Households with hard floors and rugs want the daily sweeping and a light wet wipe done while nobody is home. They need a robot vacuum and mop that finds its own way in daylight and in the dark, goes under beds and sofas, keeps off stairs, stops gently at furniture and returns to its dock. It should clean along walls as well as in the open. Dust, hair, pet litter and drips of water are its normal surroundings.

We assemble and test small appliances on our own line and can pay for tooling that several years of production will carry. Choice of suppliers and processes is open. The product sits in the middle of the market: cost counts in every piece, but the top must still look new after years of wiping. The owner must be able to empty it and clear hair from it without tools, and change the battery with one screwdriver.

It charges on our existing dock, whose two contacts are 85 mm apart and touch from below, 48 mm behind the nose.

| Target or limit | Value |
|---|---|
| Yearly volume | 200,000 |
| Plan size, apart from soft parts that give way | within a 380 mm circle |
| Height | 110 mm at most |
| Mass, dry | 4 kg at most |
| Suction | 2,000 Pa |
| Dust room | 0.35 litre at least |
| Water | 0.25 litre at least |
| Travel speed | 0.25 m/s at least |
| Door sills, vacuuming and mopping | 10 mm |
| Battery voltage | 14.4 V |
| Rated power | 60 W |
| Running time at the quietest setting | 3 h |
| Dock supply | 24 V, 1 A |

**Design reasoning**

**What the energy and the height allow**

I start with the battery, because it is the largest block that I can't reshape. Eight 18650 cells, four in series and two in parallel, hold 14.4 V × 5.2 Ah = 75 Wh, or 25 W over three hours. Four cells would leave 12.5 W, too little for blowers, roller, wheels and navigation together. The pack is 130.5 × 67 × 28 mm and lies low in the front half, behind a door with two screws.

For finding its way in the dark I weigh a camera against a laser scanner. A camera could sit flush, but it sees little under a bed. The scanner has to look out over the deck. With the glass at 78 mm, its turret ends at 97.5 mm, inside the 110 mm limit, so I take it. A rail between those heights would hit only the turret, so its cover slides 1.5 mm aft onto a switch.

**Two small blowers beside the bin**

One blower 60 mm across, on the centre line behind the roller, would take the front 60 mm of the bin. About 45 % of the bin's area would remain, some 180 ml. I put two blowers of 2,000 Pa beside the bin instead. They draw in parallel, which adds flow, not pressure. Their two ports of 35 × 8.5 mm total 595 mm², close to the 690 mm² of the oval duct from the roller. Each blower exhausts through a closed duct, a foam and a side grille, so its air stays away from the boards.

The bin has about 145 cm² of floor and 23 mm of height under the filter, which gives 330 ml. A raised deck round the filter adds about 70 ml.

**The roller, and the corner it can't reach**

The mouth is 154 mm wide. Its gearcase takes the right end, so the mouth sits 6 mm left of centre. The blades reach 20.3 mm from an axis 20 mm over the floor and so touch it by 0.3 mm. To hold that on uneven floors, the head floats on a pivot 33 mm ahead of the roller: 3.5° down and 9° up, or 2 and 5 mm at the roller. A silicone bellows joins it to the bin.

A 15 W motor drives the roller through 46/12 × 24/14 = 6.6:1. One side brush, at the front right, reaches 47 mm past the rim and sweeps 29 mm inside the mouth's right end. The wall sensor is on the right too, so the robot follows walls on that side. The left edge has no brush.

**Wheels that carry their gears outboard**

Only 6.5 mm lie between the end of the brush guard and the tyre, and a gear tray with its lid is 15 mm thick. Inboard, it would cost mouth width, so it goes outside the wheel and doubles as the suspension arm. The arm swings about its motor's sleeve, 55 mm ahead of the axle, and drops 27°, which is 25 mm at the wheel.

I need about 58:1. Two stages would take a 91-tooth wheel; at module 0.6 its case would hang about 5 mm off the floor. Three stages, 12:48, 12:52 and 12:40, keep the case 16 mm up. Climbing a 10 mm sill takes up to 17 N × 24.5 mm = 0.42 N m per wheel, if the two carry the whole 3.5 kg. The drive gives 0.25 rated and 0.8 at peak. At that peak the last mesh carries 0.8/0.016 = 50 N. Over a 7 mm face, with a form factor of about 0.3, that is 30 MPa; half the width would bring acetal close to yield. Acetal and nylon alternate along the train, so no gear runs on its own material.

The axle turns in a 14 mm sintered bush that reaches into the hub, which leaves the wheel's centre only 2 mm beyond the bush.

A tension spring pulls on a lug 30 mm above the pivot. At 15.8 N it presses the tyre down with 15.8 × 30/55 = 8.6 N. That is less than the 12 N or more that a wheel carries, so at steady speed on a hard, flat floor the arms rest on their stops and the ride height stays fixed. The spring moves the arms only over dips.

**Water without a pump**

A pump in the tank would need power contacts between a wet tank and the robot. Two felt wicks, 8 mm across, feed the cloth instead, and a small valve lets air in only when the cloth sucks. Flow can't be adjusted, and its rate has to be found by test.

**Skins, glass and tools**

At 200,000 a year, about 800 a working day, one cavity on a 45 s cycle makes a day's chassis in ten hours. Nearly every plastic piece is therefore injection moulded, with draft and cored bosses that take thread-forming screws. Shells are ABS, bin and tank clear polycarbonate, sliding latches acetal. Springs are coiled, the bumper's leaf and the charging pads stamped, and the axles cold headed. Foams, felts and cloth are die cut.

The top is a tempered glass disc, because plastic would show years of wiping. It costs 197 cm³ × 2.5 = 490 g, high up. Over 30 K, ABS outgrows it by about 0.3 mm at each edge. It therefore has 0.7 mm of room all round and lies on a ring of elastic adhesive.

The bumper covers the front half, yields 3 mm and works a switch on each side. Four downward sensors behind its rim watch for stairs.

Motors, blowers, scanner, battery, filter, switches and sensors are bought.

**Leads, assembly and service**

The main board lies partly over the battery, with plugs along its edges. At 60 W the battery gives 4.2 A, through a 12 A connector. Leads to the wheel arms and the floating head have slack. Those to scanner and keys lie in 150 mm loops, so they can be plugged in while the top shell is held 80 mm up.

The chassis takes pads, sensors and caster first, then the wheel modules from below with their covers. Blowers, side drive, brush head and board go in from above. The top shell arrives complete and is held by eight screws from below, then the bumper with its strip. Battery, brushes, bin and tank come last. For service, two thumb latches free the guard and the roller; the bin has one button and the tank two. The side brush pulls off by hand: a 3.4 mm hole in its soft hub snaps over a 4.1 mm knob on the shaft, whose neck takes two slides in the mould.

**Check against the brief**

- Volume: the chassis's mould keeps up; the other moulds' cavities and the line's time per robot have to be worked out.
- Plan size: met, about 346 mm from nose to tail; only the side brush stands out.
- Height: met, 97.5 mm.
- Mass: 3.5 kg is an estimate. Bought pieces weigh 1.7 kg; mouldings, boards, screws and leads have to be summed against the 2.3 kg left.
- Suction: the blowers are rated at just 2,000 Pa, so any leakage at the seals means a miss; it is to be tested, and stronger blowers chosen to cover it.
- Dust: met, about 0.4 litre.
- Water: about 0.28 litre by estimate, but as little as 0.25 once the tank has the ramp that sills call for, which leaves nothing to spare; to be tested by filling, with the ramp.
- Speed: met, 82 rpm on a 70 mm tyre gives 0.3 m/s.
- Sills: to be tested when vacuuming, since the tyres need a grip of about 0.98, and the side brush's hub, 5 mm over the floor, drags over a narrow sill. If the robot sticks, the wheels must grow or the hub rise. Missed when mopping: once the wheels are past a narrow sill, the tank's front wall meets it 2 mm over the floor. That wall must become a ramp from the cloth up to the chassis's floor, with the tank's buttons trimmed to clear it; the weld at its foot and the ways for the chassis's hooks have to be laid out anew. A strip of hook tape, 290 × 10 mm, holds the cloth's front edge, which the sill would otherwise fold back; the ramp will shift both aft. At 8 mm high, 24 mm long and 320 mm wide, the ramp takes at most 0.03 litre of water; whether the wheels can push the tail over it has to be tested.
- Voltage: met, 4 × 3.6 V = 14.4 V.
- Power: missed with everything at rated load. The blowers take 44 W, and wheels and roller need 12.5 W at their shafts before losses. The controller must therefore trim suction on thick rugs; how far below 2,000 Pa has to be worked out.
- Running time: to be tested; it holds only if the quiet setting averages 25 W.
- Dock: contact spacing and position met, 85 mm and 48.5 mm at the centres of pads 17 mm long; the charger takes 24 V, 1 A.
- Emptying without tools, battery with one screwdriver: met.
- Clearing hair without tools: met for the roller and for the side brush, which snaps on because a screw would call for a tool; missed for the caster, which the owner can't take out. It must snap in and pull out by hand, and so must its roller, since hair winds round its pin; a catch in place of the stem's clip, and slots in the fork that yield to the pin, have to be worked out. Side brush, caster and roller must all sit firmly enough that a rug's fringe can't take them; that force has to be tested.
- Cleaning along walls: met on the right side only, where the brush reaches 11 mm out; the controller must take every wall on that side.
- Finding its way, stairs and gentle stops: to be tested. Stopping from 0.3 m/s in the bumper's 3 mm takes 15 m/s², beyond the tyres' grip, so the controller must slow down before furniture. No sensor watches for stairs behind the robot. It could back off a step and fall on someone, and sensors ahead of the tank would see the edge only once the whole tail hangs over it. The controller therefore backs up only along the track just driven and starts forward after being carried, and the manual keeps the dock away from stairs; how far the robot can retrace its track before wheel slip leads it astray has to be tested.
- Drips of water: not shown; the gaps round the keys lie open over two boards, so a membrane under the keys has to be drawn. The turret's windows lie open over the scanner, which has to be tested with drips.
- Cost: not costed.

Two weak spots remain. The mass centre lies only a little ahead of the axle and I add no ballast, so the controller ramps every start. A full tank shifts it some 8 mm aft; whether the caster then lifts has to be worked out, and ballast added if so. The roller has no speed sensor; a jam shows only as motor current.

To the buyer: the model that follows doesn't have the tank's ramp and trimmed buttons, the hand-fitted caster and caster's roller or the membrane under the keys yet. These changes alter moulded pieces and so hold up the tooling. Until the limit on backing up is programmed and tested, no robot should run in a home with stairs.

design.py (build123d, millimetres) builds the pieces and their assembly, and ends with product, the parts list, where each made piece names the folder of its shop programs. Its other words: bodies: what moves as one, the first standing still; joins: how the copies of a body hold; joints: a tree, each at 0 in the pose drawn; stops: copies that meet at the end of a range; couples: gears, screws, belts and cables; followers: pushed along until they touch; rolls: how it runs on the floor; springs: their two ends; cables: drawn only; order: each copy with the way it comes from, and how far; show: about six seconds of the product at work; along: threaded on before the wire is fixed; bends: pressed aside as the other moves; limbs: a latch, tab or flap that bends as part of its piece; yearly: how many are made in a year; spec: the ratings, loads, sizes and flows of such a product; drives: what moves each axis. Part 1 of 5:

FILE: design.py
"""Robot vacuum and mop with a laser turret and twin turbines. The nose points to -y, the robot's left is +x."""
import math
from functools import cache

from build123d import *


SIDES = (1, -1)  # left, right
FLIP = Rot(180, 0, 0)
WALL, THIN, GAP = 2, 1.5, 0.3
DRAFT, CONE = 0.6, 1.2  # on walls, and on bosses and cores
GRIP, PIN_GRIP = 0.08, 0.02  # interference of a press fit in plastic, and of a thin pin
BIG, SMALL = 2.9, 2.2  # thread-forming screws
CLEAR, BOSS = {BIG: 3.2, SMALL: 2.5}, {BIG: 6, SMALL: 4.8}

# Skin
BODY_R, SKIN_WALL, SKIN_DRAFT = 172, 2.2, 1
FLOOR_Z, RIM_Z, DECK_Z, SHOULDER_Z, TOP_Z, TURRET_Z = 10, 22, 73, 77.5, 78, 97.5
SHOULDER_R, SHOULDER_SPREAD, SHOULDER_LEAN = 161, 0.85, 0.55  # per mm down, the cone widens and shifts to the tail
HATCH_LINES, HATCH_R, HATCH_SLANT, HATCH_WIDTH, HATCH_DEPTH = 240, (160, 173), 7.2, 0.75, 0.25  # slant and width in degrees round the drum
SEAM_Y, SEAM_GAP, SEAM_SLANT = -2, 6, 0.5
GLASS_D, GLASS_T, TURRET_HOLE = 305, 3, 85
BEAD_R, BEAD_T = (143, 149), 0.6  # the channel for the glass's adhesive
SHELF_R, SHELF_Y, SHELF_FRONT_Y = 157.2, 0.7, -156.3  # the flat in front takes the gate
KEY_Y, KEY_STRIP, KEY_WINDOW, KEY_SPLIT, KEY_X, KEY_TRAVEL, KEY_PLAY = -108.7, (76, 20), (72.6, 16.6), 15.5, 25.5, 0.3, 0.3
VENT_Y, VENT_Z, VENT, VENT_PITCH, VENT_SLOT, VENT_SLANT = 41, 45, (76, 32), 5.6, 2.2, 32

# Bumper
BUMPER_Z, BUMPER_TRAVEL, BUMPER_SWAY, BUMPER_LIP_R = RIM_Z - GAP, 3, 2.5, 157.8  # it yields aft, and to either side
RUB_R, RUB_Z, RUB_END = 173.5, (24.5, 30), -19
STRIP_R, STRIP_NOTCH_R, STRIP_SCREW_R, STRIP_ANGLES = 157, 167.8, 167.3, (8.6, 30.5, 56.6, 81.8)
NOSE_WINDOW, NOSE_WINDOW_Z = (51, 11), 55
WALL_WINDOW, WALL_WINDOW_Y, WALL_WINDOW_Z = (18, 13), -38, 46
LEAF_T, LEAF_Y, LEAF_Z, LEAF_BEND_R, LEAF_SCREWS, LEAF_SEAT_Z = 0.6, -158.6, (28, 36), 2.4, ((-6, -150), (6, -150)), 41
LEAF_SPAN, LEAF_TAB = 120.4, (20, 13)
BUMP_SWITCH_R, BUMP_SWITCH_ANGLE = 158, 31.4
BUMPER_FEET, BUMPER_FOOT_R, STRIP_PEG_AT, STRIP_PEG_D = (24.5, 70), 162.2, (155.5, -34.5), 3.6

# Chassis
FLAT_R, FRONT_R, FRONT_Z, FRONT_WALL_Z, FLANGE_R = 143, 152, 16, 44, 166.3
REAR_R = BODY_R - SKIN_WALL - GAP
INSIDE_Z, LEDGE_Z = FLOOR_Z + WALL, RIM_Z + WALL
SHELL_SCREWS, SHELL_POST_Z, SHELL_WELL = ((149, -4.5), (116, 115.5), (33, -143), (60, -42)), 58, 7
DOOR, DOOR_Y, DOOR_SCREW, DOOR_TONGUE_X, LABEL, LABEL_Y = (140, 83), -70.5, (48, -33), 63, (133, 69), -72
BAY, BAY_Y, BAY_Z, BAY_RIBS_Y, PACK, CELL_D = (133, 68.6), -72, 40.3, (-103.5, -45), (130.5, 67, 28), 18.5
PAD, PAD_AT, PAD_T, PAD_SEAT, PAD_TAB, PAD_BEND_R = (21, 17), (42.5, -125), 0.4, (29, 23), (5, 6), 0.4
CLIFF, CLIFF_Z, CLIFFS = (28, 9), 14.5, ((157, 17), (158.3, 67))  # radius, angle from the nose
RAMP, CLIFF_LEAD = 1 / 3, (8, 4.5)  # the slope on which the nose rides onto a sill; the hole for a sensor's plug
TAIL_LOW = ((73, 63), (73, 77), (91, 101), (119.5, 101), (119.5, 47), (190, 47), (190, 190))  # the tank's recess, at the floor
TAIL_HIGH = ((62, 63.3), (62, 80), (84.5, 110), (121, 110), (121, 55), (190, 55), (190, 190))  # and at the rim
HOOK_X, HOOK_T, HOOK_Y, HOOK_BARB, HOOK_FOOT_Z = 136, 2.4, (55, 70), 2.8, 18.1
SPEAKER_AT, SPEAKER_D, ANTENNA_AT = (103.5, -58.5), 28, (86, -96)
WALL_SENSOR_AT, WALL_SENSOR_Z = (-153, -40), 38

# Drive wheels
WHEEL_R, WHEEL_W, RIM_R, TREAD_DEPTH, TREAD_BLOCKS = 35, 20, 29, 2.5, 20
ARM_X, PIVOT_Y, ARM_DEPTH, ARM_DROP = 126, -55, 10, 27
WHEEL_STAGES = ((0.5, 12, 48), (0.6, 12, 52), (0.8, 12, 40))  # module, pinion, wheel
SHIFT, BACKLASH, FACE, LAST_FACE, GEAR_PIN_D = 0.3, 0.12, 3.5, 7, 2
ARM_SHAFTS = [sum(m * (a + b) / 2 for m, a, b in WHEEL_STAGES[:k]) for k in range(4)]
ARM_LENGTH, ARM_END_R = ARM_SHAFTS[-1], 18.6
ARM_OUTLINE = ((0, 8, 4.6), (0, 0, 6), (0, -8, 4.6), (ARM_SHAFTS[2], 0, 18.4), (ARM_LENGTH, 0, ARM_END_R), (ARM_SHAFTS[2], 0, 18.4))
ARM_SCREWS = [(x, s * y) for x, y in ((21.5, 13.9), (44.6, 16.2)) for s in SIDES]
MOTOR_D, MOTOR_L, MOTOR_SHAFT, MOTOR_PILOT, MOTOR_PITCH = 27.7, 32.6, 2.3, 10, 16  # 360-size can
SMALL_MOTOR_SHAFT, SMALL_MOTOR_PILOT = 2, 6.2  # 260- and 300-size cans
SLEEVE_D, SLEEVE_L, SADDLE_X, SADDLE_D, MOTOR_SEAT = 32, 28, 101, 31.75, 1.5
TRUNNION_D, TRUNNION_X, LID_HOOD_FROM, LID_HOOD_H = 5, 140.7, 26.5, 3.2
AXLE_D, AXLE_END_D, AXLE_HEAD, BUSH_D, BUSH_L = 5, 4.5, (8, 1.2), 8, 14
LUG_R, LUG_W, LUG_T, SPRING_X, SPRING_POST_Y, WHEEL_SPRING_D = 30, 8, 3, 133, 31, 7.5
WELL = ((77, -72.5), (131, -72.5), (138.7, -63.6), (138.7, -46.5), (144, -46.5), (144, 19.5), (130, 19.5), (130, 36.5), (103.5, 36.5), (103.5, -37.5), (77, -37.5))
WELL_Z, TYRE_HOOD_R, TYRE_HOOD_Z = 55, 37.2, 71.3
COVER = ((73.5, -85), (150, -85), (150, -46.5), (103.5, -46.5), (103.5, -29.5), (73.5, -29.5))
COVER_SCREWS, COVER_SEAT_Z = ((78, -81), (78, -33), (126.5, -78.5), (141.4, -49.8)), (12, 12, 16, 17)
DROP_SWITCH_AT, DROP_PEG = (117.5, -39.5), (-2.5, 25.5, 3, 3.5)  # the peg's place on the lug, and its size

# Caster
CASTER_Y, SOCKET_D, SOCKET_Z, FORK_D, TRAIL, ROLLER_R, ROLLER_W = -132, 48, 32, 44.6, 9, 12, 18
FORK_FOOT, FORK_RIB_PITCH = (7, 14.8), 8.5  # centre and radius of the fork's underside
STEM_D, STEM_Z, STEM_BOSS_Z, CASTER_PIN = 4, 25, 44.3, (2.5, 28)

# Side brush
SWEEP_AT, SWEEP_HUB_R, SWEEP_ARM_R, SWEEP_R, SWEEP_RECESS_D, DISH_D = (-112.5, -98), 13.2, 41, 71, 28.8, 76
SWEEP_STAGES, SWEEP_TURNS = ((0.5, 12, 48), (0.5, 12, 48), (0.5, 12, 44)), (70, -35, 0)  # each shaft's bearing from the next
SWEEP_BOX_Z, SWEEP_BOX_H, SWEEP_FACE, SWEEP_SHAFT_D, SWEEP_SQUARE = 24.5, 13.7, 3, 6, 4.2
SWEEP_EARS = ((12.5, 18.5), (41, -22), (-8, 16.5))
SWEEP_MOTOR_D, SWEEP_MOTOR_L, SWEEP_MOTOR_PITCH = 24, 27, 13
SWEEP_ARM, SWEEP_ARM_Z, SWEEP_BEND_R, TUFT_DIP, SWEEP_POSE = (6.4, 4.2), 7.8, 45, 25, 6 * 360 / SWEEP_STAGES[2][2]
TUFT, TUFT_ROOT, TUFT_L, TUFT_PRESS = (3.6, 1.5), 5, 30, 0.2  # its section, its length in the arm and beyond

# Brush head
BRUSH_Y, BRUSH_Z, BRUSH_R, BRUSH_X, CORE_D = 5, 20, 20.3, (-71, 83), 20
CHAMBER_R, CHAMBER_X, CHEVRON = 21.5, (-72, 84), 4.5
FLOAT_Y, FLOAT_DROP, FLOAT_ANGLE, FLOAT_ARM_X, FLOAT_PIN_D, FLOAT_CAP_SCREWS = -28, 3.5, 9, (68, 74), 4, ((57.5, -33), (64.5, -33))
GUARD_W, GUARD_Y, GUARD_Z, MOUTH_Y = 198, (-20, 46), 5, (-13, 21)
WIRES_X, WIRE_D, WIRE_Y, WIRE_Z, WIRE_BEND_R, WIRE_FLAT = (-23, 35), 1.2, (-15.4, 23.2), (3, 10), 1.8, (2, 1.5)
SKID, SKID_Y = (8, 38), 12
LATCHES_X, LATCH_Y, TONGUES_X = (-37.5, 49.5), 40, (-50, 62)
BRUSH_STAGES, BRUSH_TRAIN_ANGLE, BRUSH_BOX_X, BRUSH_BOX_DEPTH = ((0.8, 12, 46), (0.8, 14, 24)), 65, -74, 15.8
BRUSH_BOX_EARS, BRUSH_BEARING = ((27.5, 0), (-26, 0)), (8, 16, 5)  # bearing 688
DOG, BEARING_CAP = (7.4, 2.4), (86, 94, 12)
DUCT, DUCT_Z, DUCT_END_Y = (60, 12), 35, 34

# Bin
BIN_FRONT_Y, BIN_PLAN = 65, ((60.5, 65), (60.5, 80), (102.5, 137.5))
BIN_R, BIN_SEAM_Z, BIN_TOP_Z, BIN_WALL, BIN_LEDGE = 171.2, 52, 66, 1.7, 4
BIN_LID_Z = BIN_SEAM_Z + THIN
FILTER, FILTER_Y, FILTER_H, FILTER_SEAT_Z, MESH_T, PREFILTER_T = (79, 56), 101, 8, 48, 0.3, 3
FILTER_Z = FILTER_SEAT_Z + MESH_T + PREFILTER_T
FRAME_DECK, FRAME_DECK_Z = (5.8, 7.6), 57  # the frame's raised deck stands so far in from the bin's wall, and from the tower
BIN_SEAL, BIN_SQUEEZE = (3, 2.5), (0.15, 0.4)  # width and height of the seal's two bands, and their squeeze in body and lid
HINGE_Y, HINGE_X, HINGE_R, HINGE_PIN, HINGE_BORE = 62.2, (44, 47, 52, 55), 2.5, (2, 12), 1.99  # the pin's knurl bites in the outer fork
LID_OPENS = 204  # the lid folds right back, until its edge lies on the bin's front wall
STRAP_AT, STRAP_W, STRAP_Z, STRAP_CATCH_Z = 56, (11, 6), (38.5, 57), 43  # along the slanted side; its width, and its window's
WEDGE_W = STRAP_W[1] - 2 * GAP
RAIL_X, RAIL_Y, RAIL_Z, RAIL_LIP = (50, 54.5), (64, 140), (62.3, 63.9), 30
TOWER, TOWER_Y, BUTTON, BUTTON_Z, BIN_LATCH_TRAVEL = 41, 161, (35, 24), 51.5, 4
LATCH_COVER, LATCH_SCREW_Y, LATCH_SPRING_Y = (58, 141), 156.5, 165.3
PORT, PORT_Z = (35, 8.5), 58

# Turbines
TURBINE_AT, TURBINE_R, TURBINE_Z, TURBINE_EYE, TURBINE_OUTLET = (108, 76), 30, (34, 50), 30, 20
TURBINE_EARS, TURBINE_EAR_R, TURBINE_EAR_Z = (100, 200, 300), 38, 36
NOZZLE_X, NOZZLE_Y = (13, TURBINE_R + 1), -27
SEAL_T, SEAL_SQUEEZE = 3, 0.9

# Tank
TANK_R, TANK_FRONT_Y, CLOTH_Z, CLOTH_T, TANK_LOW_Z, TANK_TOP_Z = 171.6, 57, 0, 2, 9.6, 19.7
TANK_Z = CLOTH_Z + CLOTH_T + THIN
PLUG_AT, PLUG_D, TANK_BUTTON_Y, TANK_LATCH_TRAVEL, TANK_TIP = (56, 140), 14, (75, 95), 3, (123.7, 100)
TANK_POSTS, DRIPS, WICK, AIR_VALVE_D = ((20, 82), (55, 82), (20, 125), (62, 118)), ((42, 95),), (8, 4), 3  # wicks and valve
TAPE_R, TAPE_ANGLES, FRONT_TAPE, TAPE_T, BINDING = (143, 163), (30, 80), (290, 10), 0.4, 1.5

# Lidar
LIDAR_Y, TURRET_R, TURRET_WALL, CAP_D, CAP_T, TURRET_RING_Z = -25.5, 38.5, 2.5, 72, 0.5, 66
TURRET_WINDOW, TURRET_WINDOW_Z, TURRET_WINDOWS = (61.6, 9), 83.5, (30, 150, 270)
TURRET_TRAVEL, TURRET_EAR_Z, TURRET_SPRING_Z, TURRET_SPRING_Y, TURRET_FINGER, DECK_RIBS_Y = 1.5, (66.1, 68.1), 70.5, (38.8, 56.8), (18, 41), (32, 105)
LIDAR_Z, LIDAR_SCREW_R, LIDAR_MOTOR_X, BELT_Z, BELT_D, BELT_R = (52, 60), 50, 52, 63.5, 1.6, (31, 5.5)

# Boards
BOARD, BOARD_Y, BOARD_Z, BOARD_T, BOARD_SCREWS = (128, 66), -100, 48.5, 1.6, ((59.5, -71.5), (59.5, -128.5))
KEY_BOARD, KEY_BOARD_Z, KEY_BOARD_SCREW_X, TACT_H = (98, 26), 65.2, 44, 4.3
KEY_PLUG_AT, TURRET_PLUG_AT, RADIO_AT, PLUG_Z = (12.5, -99), (35, -99), (38, -92), BOARD_Z + BOARD_T + 5
PLUGS = {"battery": (45, -72.5), "keys": (8, -80), "lidar": (-18, -73.5), "roller": (-46, -73),
         "side brush": (-59, -117), "speaker": (59, -117), "wall": (-50, -128), "pads": (0, -128), "dock": (12, -128)}
for name, (x, y) in {"turbine": (59, -82.5), "wheel": (59, -96.5), "drop": (59, -108.5), "side cliff": (41.5, -128), "bump": (33, -128), "front cliff": (24.5, -128)}.items():
    PLUGS |= {f"left {name}": (x, y), f"right {name}": (-x, y)}


def polar(r, angle, centre=(0, 0)):
    return centre[0] + r * math.cos(math.radians(angle)), centre[1] + r * math.sin(math.radians(angle))


def paired(spots):
    """All the spots on the left, then their twins on the right."""
    return [(side * spot[0], *spot[1:]) for side in SIDES for spot in spots]


def on_rim(r, angle, side=1, z=0):
    """A place at that angle from the nose; its -y points outward."""
    return Rot(0, 0, side * angle) * Pos(0, -r, z)


def across(side, x, y, z):
    """A frame whose z points out to that side, and whose x points to the tail."""
    return Plane((x, y, z), x_dir=(0, 1, 0), z_dir=(side, 0, 0)).location


def upward(x, y, z):
    """The place of a screw that goes in from below."""
    return Pos(x, y, z) * Rot(180, 0, 0)


def mesh_phase(stage, driver, bearing):
    """How a wheel stands in mesh with its pinion; bearing leads from the pinion to the wheel."""
    _, pinion, wheel = stage
    return bearing + 180 + 180 / wheel + (bearing - driver) * pinion / wheel


# ---------------------------------------------------------------- sketches and moulded features

def plan(points, radius=0):
    with BuildSketch() as sketch:
        Polygon(*(points if sum(a[0] * b[1] - a[1] * b[0] for a, b in zip(points, [*points[1:], points[0]])) > 0 else points[::-1]), align=None)
        if radius:
            fillet(sketch.vertices(), radius)
    return sketch.sketch


def whole(half):
    """The left half of an outline, closed by its mirror image."""
    return [*half, *((-x, y) for x, y in reversed(half))]


def grown(points, by):
    """An anticlockwise polygon with each side moved outward."""
    out = []
    for a, b, c in zip([points[-1], *points], points, [*points[1:], points[0]]):
        m, n = (Vector(q[1] - p[1], p[0] - q[0]).normalized() for p, q in ((a, b), (b, c)))
        out.append(tuple(Vector(b) + (m + n) * (by / (1 + m.dot(n))))[:2])
    return out


def oblong(width, length, radius=0, at=(0, 0)):
    with BuildSketch() as sketch:
        with Locations(at):
            if 2 * radius >= length:
                SlotOverall(width, length)
            elif radius:
                RectangleRounded(width, length, radius)
            else:
                Rectangle(width, length)
    return sketch.sketch


def disc(r, at=(0, 0)):
    with BuildSketch() as sketch:
        with Locations(at):
            Circle(r)
    return sketch.sketch


def wrapped(circles, by=0):
    """The outline that a taut band takes, anticlockwise round the circles (x, y, r)."""
    normals = [math.degrees(math.atan2(b[1] - a[1], b[0] - a[0]) - math.acos((a[2] - b[2]) / math.dist(a[:2], b[:2]))) for a, b in zip(circles, [*circles[1:], circles[0]])]
    with BuildSketch() as sketch:
        with BuildLine():
            for k, (x, y, r) in enumerate(circles):
                following = circles[(k + 1) % len(circles)]
                CenterArc((x, y), r + by, normals[k - 1], (normals[k] - normals[k - 1]) % 360)
                Line(polar(r + by, normals[k], (x, y)), polar(following[2] + by, normals[k], following))
        make_face()
    return sketch.sketch


def teeth(module, count, shift):
    """A spur gear of 20 degrees pressure angle, with a tooth on +x."""
    pitch, pressure = module * count / 2, math.radians(20)
    base, tip, root = pitch * math.cos(pressure), pitch + module * (1 + shift), pitch - module * (1.25 - shift)
    involute = lambda angle: math.tan(angle) - angle
    half = lambda r: math.degrees((math.pi / 2 + 2 * shift * math.tan(pressure) - BACKLASH / 2) / count + involute(pressure) - involute(math.acos(min(base / r, 1))))
    flank = [max(base, root) + (tip - max(base, root)) * f for f in (0, 0.45, 1)]
    edges = []
    for k in range(count):
        at = lambda r, way, step=0: polar(r, 360 * (k + step) / count + way * half(r))
        edges += [Edge.make_three_point_arc(*(at(r, way) for r in flank)) for way in (-1, 1)]
        edges += [Edge.make_line(at(tip, -1), at(tip, 1)), Edge.make_line(at(root, 1), at(root, -1, 1))]
        edges += [Edge.make_line(at(root, way), at(base, way)) for way in (-1, 1) if root < base]
    face = Face(Wire(edges))
    return face if face.normal_at().Z > 0 else -face


def drafted(sketch, z0, z1, draft=DRAFT):
    """The sketch at level z0, run to z1 and narrowing on its way; a negative draft widens it."""
    solid = Solid.extrude(Pos(0, 0, z0) * sketch.faces()[0], (0, 0, z1 - z0))
    if draft:
        sides = [face for face in solid.faces() if abs(face.normal_at().Z) < 0.5]
        solid = solid.draft(sides, Plane((0, 0, z0), z_dir=(0, 0, z1 - z0)), draft)
    return solid


class Prism(BasePartObject):
    """A drafted extrusion."""

    def __init__(self, sketch, z0, z1, draft=DRAFT, mode=Mode.ADD):
        super().__init__(drafted(sketch, z0, z1, draft), align=None, mode=mode)


class Block(Prism):
    """A drafted rib, pad or pocket between two x and two y."""

    def __init__(self, x, y, z0, z1, draft=DRAFT, radius=0, mode=Mode.ADD):
        super().__init__(oblong(abs(x[1] - x[0]), abs(y[1] - y[0]), radius, (sum(x) / 2, sum(y) / 2)), z0, z1, draft, mode)


class Post(BasePartObject):
    """A drafted boss, pin or bore, d across at level z0."""

    def __init__(self, d, z0, z1, draft=CONE, mode=Mode.ADD):
        axis, length = Plane((0, 0, z0), x_dir=(1, 0, 0), z_dir=(0, 0, z1 - z0)), abs(z1 - z0)
        tip = d / 2 - length * math.tan(math.radians(draft))
        super().__init__(Solid.make_cone(d / 2, tip, length, axis) if draft else Solid.make_cylinder(d / 2, length, axis), align=None, mode=mode)


class Bore(Post):
    """A plain cored hole."""

    def __init__(self, d, z0, z1):
        super().__init__(d, z0, z1, 0, Mode.SUBTRACT)


class Pilot(Post):
    """The cored hole of a thread-forming screw, from its mouth."""

    def __init__(self, screw, mouth, depth):
        super().__init__(0.8 * screw, mouth, mouth + depth, 0.9, Mode.SUBTRACT)


class Turned(BasePartObject):
    """A profile of (r, z) turned about z."""

    def __init__(self, profile, mode=Mode.ADD):
        face = Face(Wire.make_polygon([(r, 0, z) for r, z in profile]))
        super().__init__(Solid.revolve(face, 360, Axis.Z), align=None, mode=mode)


def about(width, centre=0):
    return centre - width / 2, centre + width / 2


def handed(part, side):
    with BuildPart() as twin:
        add(part)
        if side < 0:
            mirror(about=Plane.YZ, mode=Mode.REPLACE)
    return twin.part


# ---------------------------------------------------------------- skin

def shoulder(inset, top):
    """The off-centre cone that bevels the drum, from so deep under its top edge."""
    with BuildPart() as cone:
        for depth in (top, SHOULDER_Z - RIM_Z + 2.5):
            with BuildSketch(Plane.XY.offset(SHOULDER_Z - depth)):
                with Locations(Pos(0, SHOULDER_LEAN * depth - 0.35 * inset) * Rot(0, 0, 90)):
                    Circle(SHOULDER_R + SHOULDER_SPREAD * depth - 1.35 * inset)
        loft(ruled=True)
    return cone.part


@cache
def skin(inset=0):
    """The drum with its shoulder."""
    with BuildPart() as drum:
        add(shoulder(inset, inset))
        Post(2 * (BODY_R - inset), RIM_Z - 1, TOP_Z + 1, SKIN_DRAFT, Mode.INTERSECT)
    return drum.part


def hatching(first, last):
    """The slanted grooves in the shoulder, between two angles from x."""
    pitch, (inner, outer) = 360 / HATCH_LINES, HATCH_R
    line = plan([polar(outer, 0), polar(outer, HATCH_WIDTH), polar(inner, HATCH_SLANT + HATCH_WIDTH), polar(inner, HATCH_SLANT)])
    blade = drafted(line, RUB_Z[1] + 5, TOP_Z, 0)
    return Compound([Rot(0, 0, k * pitch) * blade for k in range(round(first / pitch), round(last / pitch))]).cut(shoulder(HATCH_DEPTH, -1))


def seam(y, way):
    """All that lies behind (way 1) or ahead of (way -1) the slanted seam that meets the rim at y."""
    return plan(whole([(150, y - 22 * SEAM_SLANT), (BODY_R + 20, y + 20 * SEAM_SLANT), (BODY_R + 20, way * 200)]))


def bin_plan(by=0):
    """The bin in plan, with its slanted sides run on past the rim."""
    a, b, c = BIN_PLAN
    return grown(whole([a, b, (2 * c[0] - b[0], 2 * c[1] - b[1])]), by)


def vent_cutter(by=0):
    return across(1, 0, VENT_Y, VENT_Z) * drafted(oblong(VENT[0] + 2 * by, VENT[1] + 2 * by, 4 + by), 140, 200, 0)


def nose_cutter(by=0):
    return Plane.XZ * drafted(oblong(NOSE_WINDOW[0] + 2 * by, NOSE_WINDOW[1] + 2 * by, NOSE_WINDOW[1], (0, NOSE_WINDOW_Z)), 156, 200, -DRAFT)


def wall_cutter(by=0):
    return across(-1, 0, WALL_WINDOW_Y, WALL_WINDOW_Z) * drafted(oblong(WALL_WINDOW[0] + 2 * by, WALL_WINDOW[1] + 2 * by, 4 + by), 158, 200, 0)


LIDAR_SCREWS = [polar(LIDAR_SCREW_R, 45 + 90 * k) for k in range(4)]
FLOAT_STOP_AT = polar(BRUSH_Y - FLOAT_Y, FLOAT_ANGLE, (FLOAT_Y, BRUSH_Z))
BELLOWS_NECK = (DUCT[0] + 5.4, DUCT[1] + 5.4)
BAY_WALL_Y = (BIN_FRONT_Y - 4, BIN_FRONT_Y - 2)


def shelf():
    with BuildSketch() as sketch:
        with Locations((0, SHELF_Y)):
            Circle(SHELF_R)
        add(seam(SEAM_Y - 2, -1), mode=Mode.INTERSECT)
        Rectangle(2 * BODY_R, -2 * SHELF_FRONT_Y, mode=Mode.INTERSECT)
    return sketch.sketch


def bin_rail():
    (inner, outer), (front, back), (low, high) = RAIL_X, RAIL_Y, RAIL_Z
    with BuildPart() as rail:
        Block((outer - THIN - 0.3, outer + 0.1), RAIL_Y, DECK_Z, low)
        Prism(plan([(inner, front + 0.2), (outer - 0.5, front + 0.2), (outer - 0.5, back - 0.2), (outer - THIN - 0.5, back - 0.2), (inner, back - 8)]), high, low, 0)
        with BuildSketch(Plane.YZ):
            add(plan([(back - 8, low), (back, low), (back, low + 0.9)]))
        extrude(amount=outer + 1, mode=Mode.SUBTRACT)
    return rail.part


def rail_windows():
    """Through the deck, under the glass: the mould's way to the top of the rails' feet."""
    return [drafted(oblong(RAIL_X[1] - RAIL_X[0] - THIN + 0.2, RAIL_Y[1] - RAIL_Y[0] + 0.4, 0, (side * (sum(RAIL_X) - THIN - 0.2) / 2, sum(RAIL_Y) / 2)), RAIL_Z[1], DECK_Z + WALL + 1, -DRAFT) for side in SIDES]


def bead_channel(z, by=0):
    """A shallow ring that hangs under that level."""
    inner, outer = BEAD_R[0] - by, BEAD_R[1] + by
    return [(inner - BEAD_T, z), (inner, z - BEAD_T), (outer, z - BEAD_T), (outer + BEAD_T, z)]


def make_top_shell():
    with BuildPart() as shell:
        add(skin())
        add(skin(SKIN_WALL), mode=Mode.SUBTRACT)
        Prism(seam(SEAM_Y, 1), RIM_Z, TOP_Z, mode=Mode.INTERSECT)
        Prism(plan(bin_plan(0.9)), RIM_Z - 1, BIN_TOP_Z + 0.5, mode=Mode.SUBTRACT)
        add([vent_cutter(), vent_cutter().mirror(Plane.YZ)], mode=Mode.SUBTRACT)
        # Shelf under the bumper's lip, deck, and the seat of the glass
        Prism(shelf(), DECK_Z, DECK_Z + WALL, 0)
        Post(GLASS_D + 4.4, DECK_Z, SHOULDER_Z, DRAFT)
        Bore(GLASS_D + 1.4, DECK_Z + WALL, TOP_Z)
        # The deck is sunk in a ring for the bead of elastic adhesive, on which the glass can move
        Turned(bead_channel(DECK_Z, WALL / 2))
        Turned(bead_channel(DECK_Z + WALL), Mode.SUBTRACT)
        # Key bezel
        with Locations((0, KEY_Y)):
            Prism(oblong(*KEY_STRIP, KEY_STRIP[1]), DECK_Z + WALL, TOP_Z + 0.3)
            Prism(oblong(*KEY_WINDOW, KEY_WINDOW[1]), TOP_Z + 0.3, DECK_Z - 1, -DRAFT, Mode.SUBTRACT)
            with Locations(*paired([(KEY_BOARD_SCREW_X, 0)])):
                Post(BOSS[SMALL], DECK_Z, KEY_BOARD_Z + BOARD_T)
                Pilot(SMALL, KEY_BOARD_Z + BOARD_T, 6)
        with Locations((0, LIDAR_Y)):
            # The turret's bezel
            Turned([(0, DECK_Z + WALL), (TURRET_HOLE / 2 - 0.2, DECK_Z + WALL), (TURRET_HOLE / 2 - 0.3, TOP_Z - 0.2), (TURRET_HOLE / 2 - 0.8, TOP_Z + 0.3), (0, TOP_Z + 0.3)])
            Post(2 * (TURRET_R + TURRET_TRAVEL + GAP), DECK_Z, TOP_Z + 0.3, -DRAFT, Mode.SUBTRACT)
            # The lidar's bosses, on which the turret's ears slide under two shoulders, and the channel of its spring
            with Locations(*LIDAR_SCREWS):
                Post(BOSS[SMALL], TURRET_RING_Z, DECK_Z, -DRAFT)
                Block(about(8.6), about(1.3), DECK_Z, TURRET_EAR_Z[1] + 0.15)
                Pilot(SMALL, TURRET_RING_Z, 7.4)
            with Locations(*paired([(SPRINGS["turret"][1] / 2 + 0.9, 0)])):
                Block(about(1.3), (TURRET_HOLE / 2, TURRET_SPRING_Y[1] + 0.5), DECK_Z, TURRET_EAR_Z[1] + 0.15)
            Block(about(8.4), (TURRET_SPRING_Y[1] - 0.03, TURRET_SPRING_Y[1] + 1.6), DECK_Z, TURRET_EAR_Z[1] + 0.15)
        with Locations(*(TURRET_SWITCH * Pos(*peg) for peg in SWITCH_PEGS)):
            Post(SWITCH_PEG_D - 0.1, -SWITCH_H / 2 - 0.1, SWITCH_H / 2 + 0.1, 0)
        add(switch_end(TURRET_SWITCH * FLIP, -1) * switch_hook())
        add(switch_end(TURRET_SWITCH * FLIP, -1) * switch_window(), mode=Mode.SUBTRACT)
        # Posts for the case screws
        with BuildPart():
            with Locations(*paired(SHELL_SCREWS)):
                Post(BOSS[BIG] + 0.4, DECK_Z + 1, SHELL_POST_Z, 0.9)
                Pilot(BIG, SHELL_POST_Z, 11)
            add(skin(1), mode=Mode.INTERSECT)
        # Fences that keep the wheel springs' hooks on their pegs
        with Locations(*paired([(SPRING_X + 4.95, PIVOT_Y + 7)])):
            Block(about(THIN), about(22), DECK_Z, WHEEL_R + LUG_R - 5)
        # Stiffening ribs, the gate over the bellows and the brush head's upper stop
        for y in DECK_RIBS_Y:
            Block(about(220), about(1.3, y), DECK_Z, BIN_TOP_Z + 3)
        with Locations(*paired([(72, -30)])):
            Block(about(1.3), about(120), DECK_Z, DECK_Z - 1.5, 0)
        # Rails on which the bin hangs as it slides, and which keep its front down
        add([bin_rail(), bin_rail().mirror(Plane.YZ)])
        add(rail_windows(), mode=Mode.SUBTRACT)
        Block(about(BELLOWS_NECK[0] - 0.2), BAY_WALL_Y, DECK_Z, DUCT_Z + BELLOWS_NECK[1] / 2)
        Block(about(WALL, 60), about(12, FLOAT_STOP_AT[0]), DECK_Z, FLOAT_STOP_AT[1] + CHAMBER_R + WALL)
        add(shell.part.cut(hatching(-8, 180)), mode=Mode.REPLACE)
    return shell.part


def make_glass():
    with BuildPart() as glass:
        Post(GLASS_D, 0, GLASS_T, 0)
        with Locations((0, LIDAR_Y)):
            Bore(TURRET_HOLE + 1, 0, GLASS_T)
        with Locations((0, KEY_Y)):
            Prism(oblong(KEY_STRIP[0] + 1, KEY_STRIP[1] + 1, KEY_STRIP[1]), 0, GLASS_T, 0, Mode.SUBTRACT)
        fillet(glass.faces().sort_by(Axis.Z)[-1].edges(), 0.8)
    return glass.part


def make_key(x0, x1):
    """The part of the key strip between two x, round its own plunger."""
    centre = KEY_X if x0 > 0 else 0
    length, width = KEY_WINDOW[0] - 0.5, KEY_WINDOW[1] - 0.5
    with BuildPart() as key:
        for inset, top, mode in ((0, TOP_Z + 0.5, Mode.ADD), (1.2, TOP_Z - 1, Mode.SUBTRACT)):
            with BuildSketch(mode=Mode.PRIVATE) as cap:
                add(oblong(length - 2 * inset, width - 2 * inset, width, (-centre, 0)))
                add(oblong(x1 - x0 - 0.3 - 2 * inset, 30, 0, ((x0 + x1) / 2 - centre, 0)), mode=Mode.INTERSECT)
            if not inset:
                Block(about(14), about(width + 3), DECK_Z - KEY_PLAY - 1.2, DECK_Z - KEY_PLAY, 0)
            Prism(cap.sketch, DECK_Z - KEY_PLAY - 1.2, top, mode=mode)
        Post(3, TOP_Z - 1, KEY_BOARD_Z + BOARD_T + TACT_H)
    return key.part


def make_centre_key():
    return make_key(-KEY_SPLIT, KEY_SPLIT)


def make_end_key():
    return make_key(KEY_SPLIT, KEY_STRIP[0])


VENT_CHORD = math.degrees(math.asin(VENT_Y / BODY_R))  # how far the grille's middle is turned from x
# The exhaust duct in plan, turned by VENT_CHORD, and the foam in its mouth
EXHAUST, EXHAUST_Z = ((152, -38.5), (170, -38.8), (170, 42.3), (157.1, 42), (157.1, 24.5), (138.4, 22.5), (141, 0), (149, -16)), (27.7, 62.3)
EXHAUST_R, FOAM, FOAM_AT = BODY_R - SKIN_WALL - 1.4, (77, 31, 4), (EXHAUST[3][0] + THIN, 1.5)


def make_grille(side):
    with BuildPart() as grille:
        for inset, by in ((1.2, -0.15), (SKIN_WALL, 2.6)):
            add(skin(inset) & vent_cutter(by))
        add(skin(SKIN_WALL + 1.3), mode=Mode.SUBTRACT)
        with BuildSketch(Plane(across(1, 140, VENT_Y, VENT_Z))):
            with GridLocations(VENT_PITCH, 0, 15, 1):
                Rectangle(VENT_SLOT, 50, rotation=-VENT_SLANT)
            RectangleRounded(VENT[0] - 4, VENT[1] - 4, 3, mode=Mode.INTERSECT)
        extrude(amount=40, mode=Mode.SUBTRACT)
    return handed(grille.part, side)


def make_left_grille():
    return make_grille(1)


def make_right_grille():
    return make_grille(-1)


def exhaust_body(inset):
    with BuildPart() as body:
        Prism(plan(grown(EXHAUST, -inset)), 0, TOP_Z, 0)
        with Locations(across(1, 0, 0, sum(EXHAUST_Z) / 2)):
            Block(about(120), about(EXHAUST_Z[1] - EXHAUST_Z[0] - 2 * inset), 171, 130, mode=Mode.INTERSECT)
    return body.part


NOZZLE = Rot(0, 0, -VENT_CHORD) * Pos(*TURBINE_AT) * Rot(0, 0, TURBINE_OUTLET) * Pos(sum(NOZZLE_X) / 2, NOZZLE_Y)  # the left blower's outlet, as its duct has it


def exhaust_port():
    return Pos(NOZZLE.position) * Plane.XZ.location * drafted(oblong(NOZZLE_X[1] - NOZZLE_X[0] - 2 * THIN - 0.6, TURBINE_Z[1] - TURBINE_Z[0] - 2 * THIN, 0, (0, sum(TURBINE_Z) / 2)), 2.8, -1.5, -DRAFT)


def make_exhaust_duct(side):
    """A hood from the blower's outlet to the back of the grille."""
    with BuildPart() as duct:
        add(exhaust_body(0))
        Post(2 * EXHAUST_R, RIM_Z - 1, TOP_Z, SKIN_DRAFT, Mode.INTERSECT)
        with Locations(NOZZLE):
            for z, way in zip(TURBINE_Z, (-1, 1)):
                Block(about(NOZZLE_X[1] - NOZZLE_X[0] + 1, 0.5), (-1, 3), z, z + way * THIN, 0)
        add([exhaust_body(THIN), exhaust_port()], mode=Mode.SUBTRACT)
        # Ribs that the foam lies on
        with BuildPart():
            with Locations(*(across(1, 0, v, z) for v in (-30, -4) for z in EXHAUST_Z)):
                Block(about(1.2), about(12), FOAM_AT[0], 135, -DRAFT)
            add(exhaust_body(0.7), mode=Mode.INTERSECT)
    return handed(duct.part, side)


def make_left_exhaust_duct():
    return make_exhaust_duct(1)


def make_right_exhaust_duct():
    return make_exhaust_duct(-1)


def make_exhaust_foam():
    with BuildPart() as foam:
        Block(about(FOAM[0]), about(FOAM[1]), 0, FOAM[2], 0, 2)
    return foam.part


def window_core(side):
    """The way that the mould takes out of a rear window, to that side."""
    front = polar(TURRET_R, TURRET_WINDOWS[0] - math.degrees(math.asin(TURRET_WINDOW[0] / 2 / TURRET_R)))[1]
    return across(side, 0, front + TURRET_R, TURRET_WINDOW_Z) * drafted(oblong(2 * TURRET_R, TURRET_WINDOW[1], 4), 0, 80, -DRAFT)


def turret_window(angle):
    """The rear windows end parallel to x at the front posts"""
    side = round(math.cos(math.radians(angle)))
    window = Rot(0, 0, angle) * across(1, 0, 0, TURRET_WINDOW_Z) * drafted(oblong(TURRET_WINDOW[0] + 10 * abs(side), TURRET_WINDOW[1], 3, (-5 * side, 0)), 12, 80, -DRAFT)
    return window & window_core(side) if side else window


def make_turret():
    """The laser's cover. A rail that is too low pushes it aft, against its spring and onto a switch."""
    (low, high), inner = TURRET_EAR_Z, TURRET_R - TURRET_WALL
    with BuildPart() as turret:
        Turned([(0, TURRET_Z - CAP_T), (CAP_D / 2 + 0.1, TURRET_Z - CAP_T), (CAP_D / 2 + 0.1, TURRET_Z), (CAP_D / 2 + 0.9, TURRET_Z), (TURRET_R - 0.3, TURRET_Z - 1.6), (TURRET_R, low), (0, low)])
        # Slotted ears, the spring's seat and floor, and the finger on the switch
        with PolarLocations(0, 4, 45):
            Block((inner, LIDAR_SCREW_R), about(9), low, high, 0)
        with Locations(*((x, y - TURRET_TRAVEL / 2) for x, y in LIDAR_SCREWS)):
            Block(about(BOSS[SMALL] + 4.4), about(BOSS[SMALL] + TURRET_TRAVEL + 4.4), low, high, 0, 4)
            Block(about(BOSS[SMALL] + 0.3), about(BOSS[SMALL] + TURRET_TRAVEL + 0.05), low, high, 0, BOSS[SMALL] / 2, Mode.SUBTRACT)
        Block(about(7), (inner, TURRET_SPRING_Y[1] - 3), low, high, 0)
        Block(about(6), (inner, TURRET_SPRING_Y[0] + 0.05), low, DECK_Z - GAP)
        Block(about(THIN, TURRET_FINGER[0]), (30, TURRET_FINGER[1]), low, DECK_Z - 1)
        Post(2 * inner, low, TURRET_Z - 2.5, DRAFT, Mode.SUBTRACT)
        add([turret_window(angle) for angle in TURRET_WINDOWS], mode=Mode.SUBTRACT)
    return turret.part


def make_turret_cap():
    with BuildPart() as cap:
        Post(CAP_D, 0, CAP_T, 0)
    return cap.part


# ---------------------------------------------------------------- bumper

STRIP_SCREWS = [on_rim(STRIP_SCREW_R, angle, side) for side in SIDES for angle in STRIP_ANGLES]
STRIP_SEAT_Z = BUMPER_Z - 1.3


def make_bumper():
    with BuildPart() as bumper:
        add(skin())
        add(skin(SKIN_WALL), mode=Mode.SUBTRACT)
        Bore(2 * BUMPER_LIP_R, DECK_Z, TOP_Z)
        Turned([(BODY_R - 0.15, BUMPER_Z), (RUB_R, BUMPER_Z), (RUB_R, RUB_Z[0]), (BODY_R - 0.1, RUB_Z[0])], mode=Mode.SUBTRACT)
        with BuildPart():
            Turned([(BODY_R - 1, RUB_Z[0]), (RUB_R, RUB_Z[0]), (RUB_R - 0.1, RUB_Z[1] - 1), (BODY_R - 1, RUB_Z[1] + 0.6)])
            Block(about(400), (-200, RUB_END), RUB_Z[0], RUB_Z[1] + 1, 3, mode=Mode.INTERSECT)
        # Bosses for the strip's screws, and ribs on which the bumper rides on the chassis's flange
        with BuildPart():
            with Locations(*STRIP_SCREWS):
                Prism(oblong(BOSS[SMALL], 7, 2.3, (0, -1.2)), BUMPER_Z, DECK_Z, -DRAFT)
            with Locations(*(on_rim(BUMPER_FOOT_R, angle, side) for side in SIDES for angle in BUMPER_FEET)):
                Block(about(1.2), (-12, 0), LEDGE_Z + 0.05, SHOULDER_Z, -0.5)
            add(skin(1), mode=Mode.INTERSECT)
        with Locations(*STRIP_SCREWS):
            Pilot(SMALL, BUMPER_Z, 9)
        Prism(seam(SEAM_Y - SEAM_GAP, -1), BUMPER_Z, TOP_Z, mode=Mode.INTERSECT)
        add([nose_cutter(), wall_cutter()], mode=Mode.SUBTRACT)
        add(bumper.part.cut(hatching(175, 355)), mode=Mode.REPLACE)
    return bumper.part


def strip_notches(by=0):
    """Round the cliff sensors, the caster and the side brush, with room for the bumper's travel."""
    cliff = plan(grown([(-18, -10), (18, -10), (24, 10), (-24, 10)], by), 4 + by)
    return [*(on_rim(STRIP_NOTCH_R - 11, angle, side) * cliff for side in SIDES for _, angle in CLIFFS),
            disc(SOCKET_D / 2 + WALL + BUMPER_TRAVEL + 0.2 + by, (0, CASTER_Y)), disc(SWEEP_RECESS_D / 2 + 1.3 + BUMPER_TRAVEL + by, SWEEP_AT)]


def make_bumper_strip():
    with BuildPart() as strip:
        Turned([(STRIP_R, BUMPER_Z), (BODY_R, BUMPER_Z), (BODY_R - 0.06, BUMPER_Z - 1.7), (STRIP_R + 1.5, BUMPER_Z - 3.6), (STRIP_R + 0.1, BUMPER_Z - 2.6)])
        # The raised inner edge runs on round the notches
        with BuildPart():
            for notch in strip_notches(2.8):
                Prism(notch, BUMPER_Z, BUMPER_Z - 3.3, 14)
            Turned([(STRIP_R + 2, BUMPER_Z), (BODY_R - 0.5, BUMPER_Z), (BODY_R - 1, FLOOR_Z), (STRIP_R + 3, FLOOR_Z)], mode=Mode.INTERSECT)
        Prism(seam(SEAM_Y - SEAM_GAP, -1), BUMPER_Z, FLOOR_Z, 3, Mode.INTERSECT)
        for notch in strip_notches():
            Prism(notch, BUMPER_Z, FLOOR_Z, -12, Mode.SUBTRACT)
        # Pegs that stop the bumper in the flange's windows
        with Locations(*paired([STRIP_PEG_AT])):
            Post(STRIP_PEG_D, BUMPER_Z, LEDGE_Z + 0.5, 0)
        with Locations(*STRIP_SCREWS):
            Bore(CLEAR[SMALL], FLOOR_Z, RIM_Z)
            Bore(4.7, FLOOR_Z, STRIP_SEAT_Z)
    return strip.part


def make_nose_window():
    with BuildPart() as window:
        add(skin(1.2) & nose_cutter(-0.15))
        add(skin(SKIN_WALL) & Plane.XZ * drafted(oblong(40, NOSE_WINDOW[1] + 5, 2, (0, NOSE_WINDOW_Z)), 150, 180, 0))
        add(skin(SKIN_WALL + 1.1), mode=Mode.SUBTRACT)
    return window.part


def make_wall_window():
    with BuildPart() as window:
        for inset, by in ((1, -0.15), (SKIN_WALL, 2)):
            add(skin(inset) & wall_cutter(by))
        add(skin(SKIN_WALL + 1.1), mode=Mode.SUBTRACT)
    return window.part


def make_bumper_spring():
    """A straight leaf with a tab bent back over the caster's socket"""
    bend_z = LEAF_SEAT_Z - LEAF_BEND_R
    with BuildPart() as leaf:
        with BuildSketch(Plane.XZ.offset(-LEAF_Y)):
            add(oblong(LEAF_SPAN, LEAF_Z[1] - LEAF_Z[0], 2, (0, sum(LEAF_Z) / 2)))
            add(oblong(LEAF_TAB[0], bend_z - LEAF_Z[1], 0, (0, (bend_z + LEAF_Z[1]) / 2)))
        extrude(amount=LEAF_T)
        with BuildSketch(Plane.YZ):
            with Locations((LEAF_Y + LEAF_BEND_R, bend_z)):
                Circle(LEAF_BEND_R + LEAF_T)
                Circle(LEAF_BEND_R, mode=Mode.SUBTRACT)
                Rectangle(9, 9, align=(Align.MAX, Align.MIN), mode=Mode.INTERSECT)
            with Locations((LEAF_Y + LEAF_BEND_R, LEAF_SEAT_Z)):
                Rectangle(LEAF_TAB[1] - LEAF_BEND_R, LEAF_T, align=Align.MIN)
        extrude(amount=LEAF_TAB[0] / 2, both=True)
        with Locations(*LEAF_SCREWS):
            Bore(CLEAR[SMALL], LEAF_SEAT_Z, LEAF_SEAT_Z + 1)
    return leaf.part

# ---------------------------------------------------------------- chassis

@cache
def belly(inset=0, top=LEDGE_Z):
    """The chassis from below: a flat floor, a short chamfer in front, a long one behind, and the tank's recess."""
    floor = [(0, FLOOR_Z + inset), (FLAT_R - 0.3 * inset, FLOOR_Z + inset)]
    with BuildPart() as hull:
        Turned([*floor, (REAR_R - inset, RIM_Z + 0.65 * inset), (REAR_R - inset, top), (0, top)])
        with Locations((0, 0, RIM_Z)):
            Prism(seam(SEAM_Y + inset + 0.2, 1), top, -RIM_Z, 1, Mode.INTERSECT)
        Turned([*floor, (FRONT_R - inset, FRONT_Z + 0.55 * inset), (FRONT_R - inset + (top - FRONT_Z) / 90, top), (0, top)])
        add(tail_recess(inset, FLOOR_Z, RIM_Z + inset), mode=Mode.SUBTRACT)
    return hull.part


@cache
def tail_recess(by, low, high):
    with BuildPart() as recess:
        for points, z in ((TAIL_LOW, low), (TAIL_HIGH, high)):
            with BuildSketch(Plane.XY.offset(z)):
                add(plan(grown(whole(points), by)))
        loft(ruled=True)
    return recess.part


def sided(points, side, by=0, radius=0):
    return plan([(side * x, y) for x, y in grown(points, by)], radius)


def cover_slab(side, by, top, low):
    """A wheel cover's outline, grown by so much, between two heights over the floor and its chamfer."""
    levels = [(0, FLOOR_Z), (FLAT_R, FLOOR_Z), (FRONT_R + by, FRONT_Z + by * (FRONT_Z - FLOOR_Z) / (FRONT_R - FLAT_R))]
    with BuildPart() as slab:
        Turned([*((r, z + low) for r, z in levels), *((r, z + top) for r, z in reversed(levels))])
        Prism(sided(COVER, side, by, 3), FLOOR_Z - 2, RIM_Z + 2, 0, Mode.INTERSECT)
    return slab.part


def wheel_well(side, by):
    """A well with the hood that shuts the tyre in, and the slot of the arm's trunnion."""
    low, wall = FLOOR_Z - 1, by * THIN / WALL
    with BuildPart() as well:
        Prism(sided(WELL, side, by), low, TYRE_HOOD_Z + wall)
        with Locations(across(side, 0, 0, WHEEL_R)):
            Post(2 * (TYRE_HOOD_R + wall), 90, 140, 0, Mode.INTERSECT)
        Block((side * 90, side * (ARM_X + 1 + wall)), about(90), WELL_Z - 1, TOP_Z, mode=Mode.INTERSECT)
        Prism(sided(WELL, side, by), low, WELL_Z + by)
        with BuildPart():
            with BuildSketch(Plane(across(side, side * (WELL[2][0] - 2), PIVOT_Y, WHEEL_R))):
                add(wrapped([(0, 0, TRUNNION_D / 2 + 0.1), (0, side * (low - WHEEL_R), TRUNNION_D / 2 + 0.4)], by))
            extrude(amount=10)
            Block((side * ARM_X, side * (TRUNNION_X + 0.5 + by)), about(30, PIVOT_Y), low, WELL_Z, mode=Mode.INTERSECT)
    return well.part


def ramp():
    """What stands out of the belly's front is kept inside this cone."""
    return Solid.make_cone(FRONT_R - 2 / RAMP, FRONT_R + 10 / RAMP, 12, Plane((0, 0, CLIFF_Z - 2)))


def hollows(by=0):
    """All that is moulded from below into the chassis; grown by a wall, it gives their hoods."""
    low = FLOOR_Z - 1
    return [
        drafted(oblong(DOOR[0] + 0.4 + 2 * by, DOOR[1] + 0.4 + 2 * by, 4 + by, (0, DOOR_Y)), low, INSIDE_Z + by),
        drafted(oblong(BAY[0] + 2 * by, BAY[1] + 2 * by, 1 + by, (0, BAY_Y)), low, BAY_Z + by),
        Solid.make_cone(SOCKET_D / 2 + by, SOCKET_D / 2 + by - 0.4, SOCKET_Z + by - low, Plane((0, CASTER_Y, low))),
        Solid.make_cone(SWEEP_RECESS_D / 2 + by * 0.6, SWEEP_RECESS_D / 2 + by * 0.6 - 0.2, FRONT_Z + by - low, Plane((*SWEEP_AT, low))),
        *(wheel_well(side, by) for side in SIDES),
        *(cover_slab(side, by + 0.15, WALL + by, -4) for side in SIDES),
        *(drafted(plan([(side * x, y) for x, y in grown([(123, 55), (156, 55), (143.5, 83), (123, 107)], by)]), RIM_Z - 1, RIM_Z + 1.5 + by) for side in SIDES),
    ]


def dish():
    """The shallow dish that the side brush's arms sweep."""
    return Solid.make_cone(DISH_D / 2 + 2, DISH_D / 2 - 2, 1.4, Plane((*SWEEP_AT, FLOOR_Z - 0.7)))


def lug_edge(z):
    """Where the rear edge of a dropped arm's lug passes level z."""
    drop = math.radians(ARM_DROP)
    return PIVOT_Y + (z - WHEEL_R) * math.tan(drop) + LUG_W / 2 / math.cos(drop)


SLANT = math.degrees(math.atan2(BIN_PLAN[2][1] - BIN_PLAN[1][1], BIN_PLAN[2][0] - BIN_PLAN[1][0]))
DUCT_REACH = (Vector(TURBINE_AT) - Vector(BIN_PLAN[1])).dot(Vector(polar(1, SLANT - 90)))  # from a turbine's axis to the bin
CLIFF_PLACES = [on_rim(r, angle, side) for side in SIDES for r, angle in CLIFFS]
TURBINE_SCREWS = paired([polar(TURBINE_EAR_R, angle, TURBINE_AT) for angle in TURBINE_EARS])
SWEEP_SCREWS = [(SWEEP_AT[0] + x, SWEEP_AT[1] + y) for x, y in SWEEP_EARS]
SWITCH, SWITCH_PEGS, SWITCH_PEG_D, SWITCH_H = (12.8, 6.5), ((-3.25, 1.5), (3.25, 1.5)), 2, 5.8  # Omron D2F size
BUMP_SWITCHES = [on_rim(BUMP_SWITCH_R, BUMP_SWITCH_ANGLE, side, LEDGE_Z + SWITCH_H / 2) * Rot(0, 90 + 90 * side, 0) for side in SIDES]
DROP_SWITCHES = [Pos(side * DROP_SWITCH_AT[0], DROP_SWITCH_AT[1], WELL_Z + WALL + SWITCH_H / 2) * Rot(0, 90 - 90 * side, 0) for side in SIDES]
TURRET_SWITCH = Pos(TURRET_FINGER[0] + 0.75, LIDAR_Y + TURRET_FINGER[1] + 5.9, DECK_Z - SWITCH_H / 2)
SWITCHES, SWITCH_TAGS = [*BUMP_SWITCHES, *DROP_SWITCHES, TURRET_SWITCH], (5.08, 3.5)  # the terminals' pitch and length
FLOAT_CAP_Z = BRUSH_Z + FLOAT_PIN_D / 2 + 0.2
WHEEL_LEAD_AT, LEAD_FORK_AT, CONNECTOR_AT, CONNECTOR = (83, PIVOT_Y), (88, -44), (61, -58), (6, 15)


def port_frame(side):
    """At a turbine's axis; its -y points to the bin's slanted side."""
    return Pos(side * TURBINE_AT[0], TURBINE_AT[1]) * Rot(0, 0, side * (SLANT + 180))


def strap_frame(side):
    """On the bin's slanted side, where the lid's strap is; its -y points away from the bin."""
    x, y = polar(STRAP_AT, SLANT, BIN_PLAN[1])
    return Pos(side * x, y) * Rot(0, 0, side * SLANT)


def hook_window(side):
    return drafted(oblong(3.6, 11, 0, (side * (HOOK_X + HOOK_T / 2 + 1.8), HOOK_Y[1] - 5.5)), HOOK_FOOT_Z, LEDGE_Z + 3, -1)


def switch_hook():
    """Snaps over the end of a switch that lies on z = 0, on the side of +x"""
    catch = SWITCH_H + 0.15
    with BuildPart() as hook:
        with BuildSketch(Plane.XZ):
            add(plan([(-1.3, 0), (0, 0), (0, catch), (0.6, catch), (0.6, catch + 0.4), (-0.3, catch + 2), (-1, catch + 2)]))
        extrude(amount=1.5, both=True)
    return hook.part


def switch_window():
    return drafted(oblong(1.5, 3.4, 0, (0.75, 0)), -WALL - 1, SWITCH_H + 0.15, 0)


def switch_end(place, way=1):
    """Where the hook of a switch stands; way is -1 for one that hangs."""
    return place * Pos(-SWITCH[0] / 2, -0.8 * way, -SWITCH_H / 2)


def at_switches(shape):
    upright = [switch_end(place) * shape for place in (BUMP_SWITCHES[1], DROP_SWITCHES[0])]
    return [*upright, *(copy.mirror(Plane.YZ) for copy in upright)]
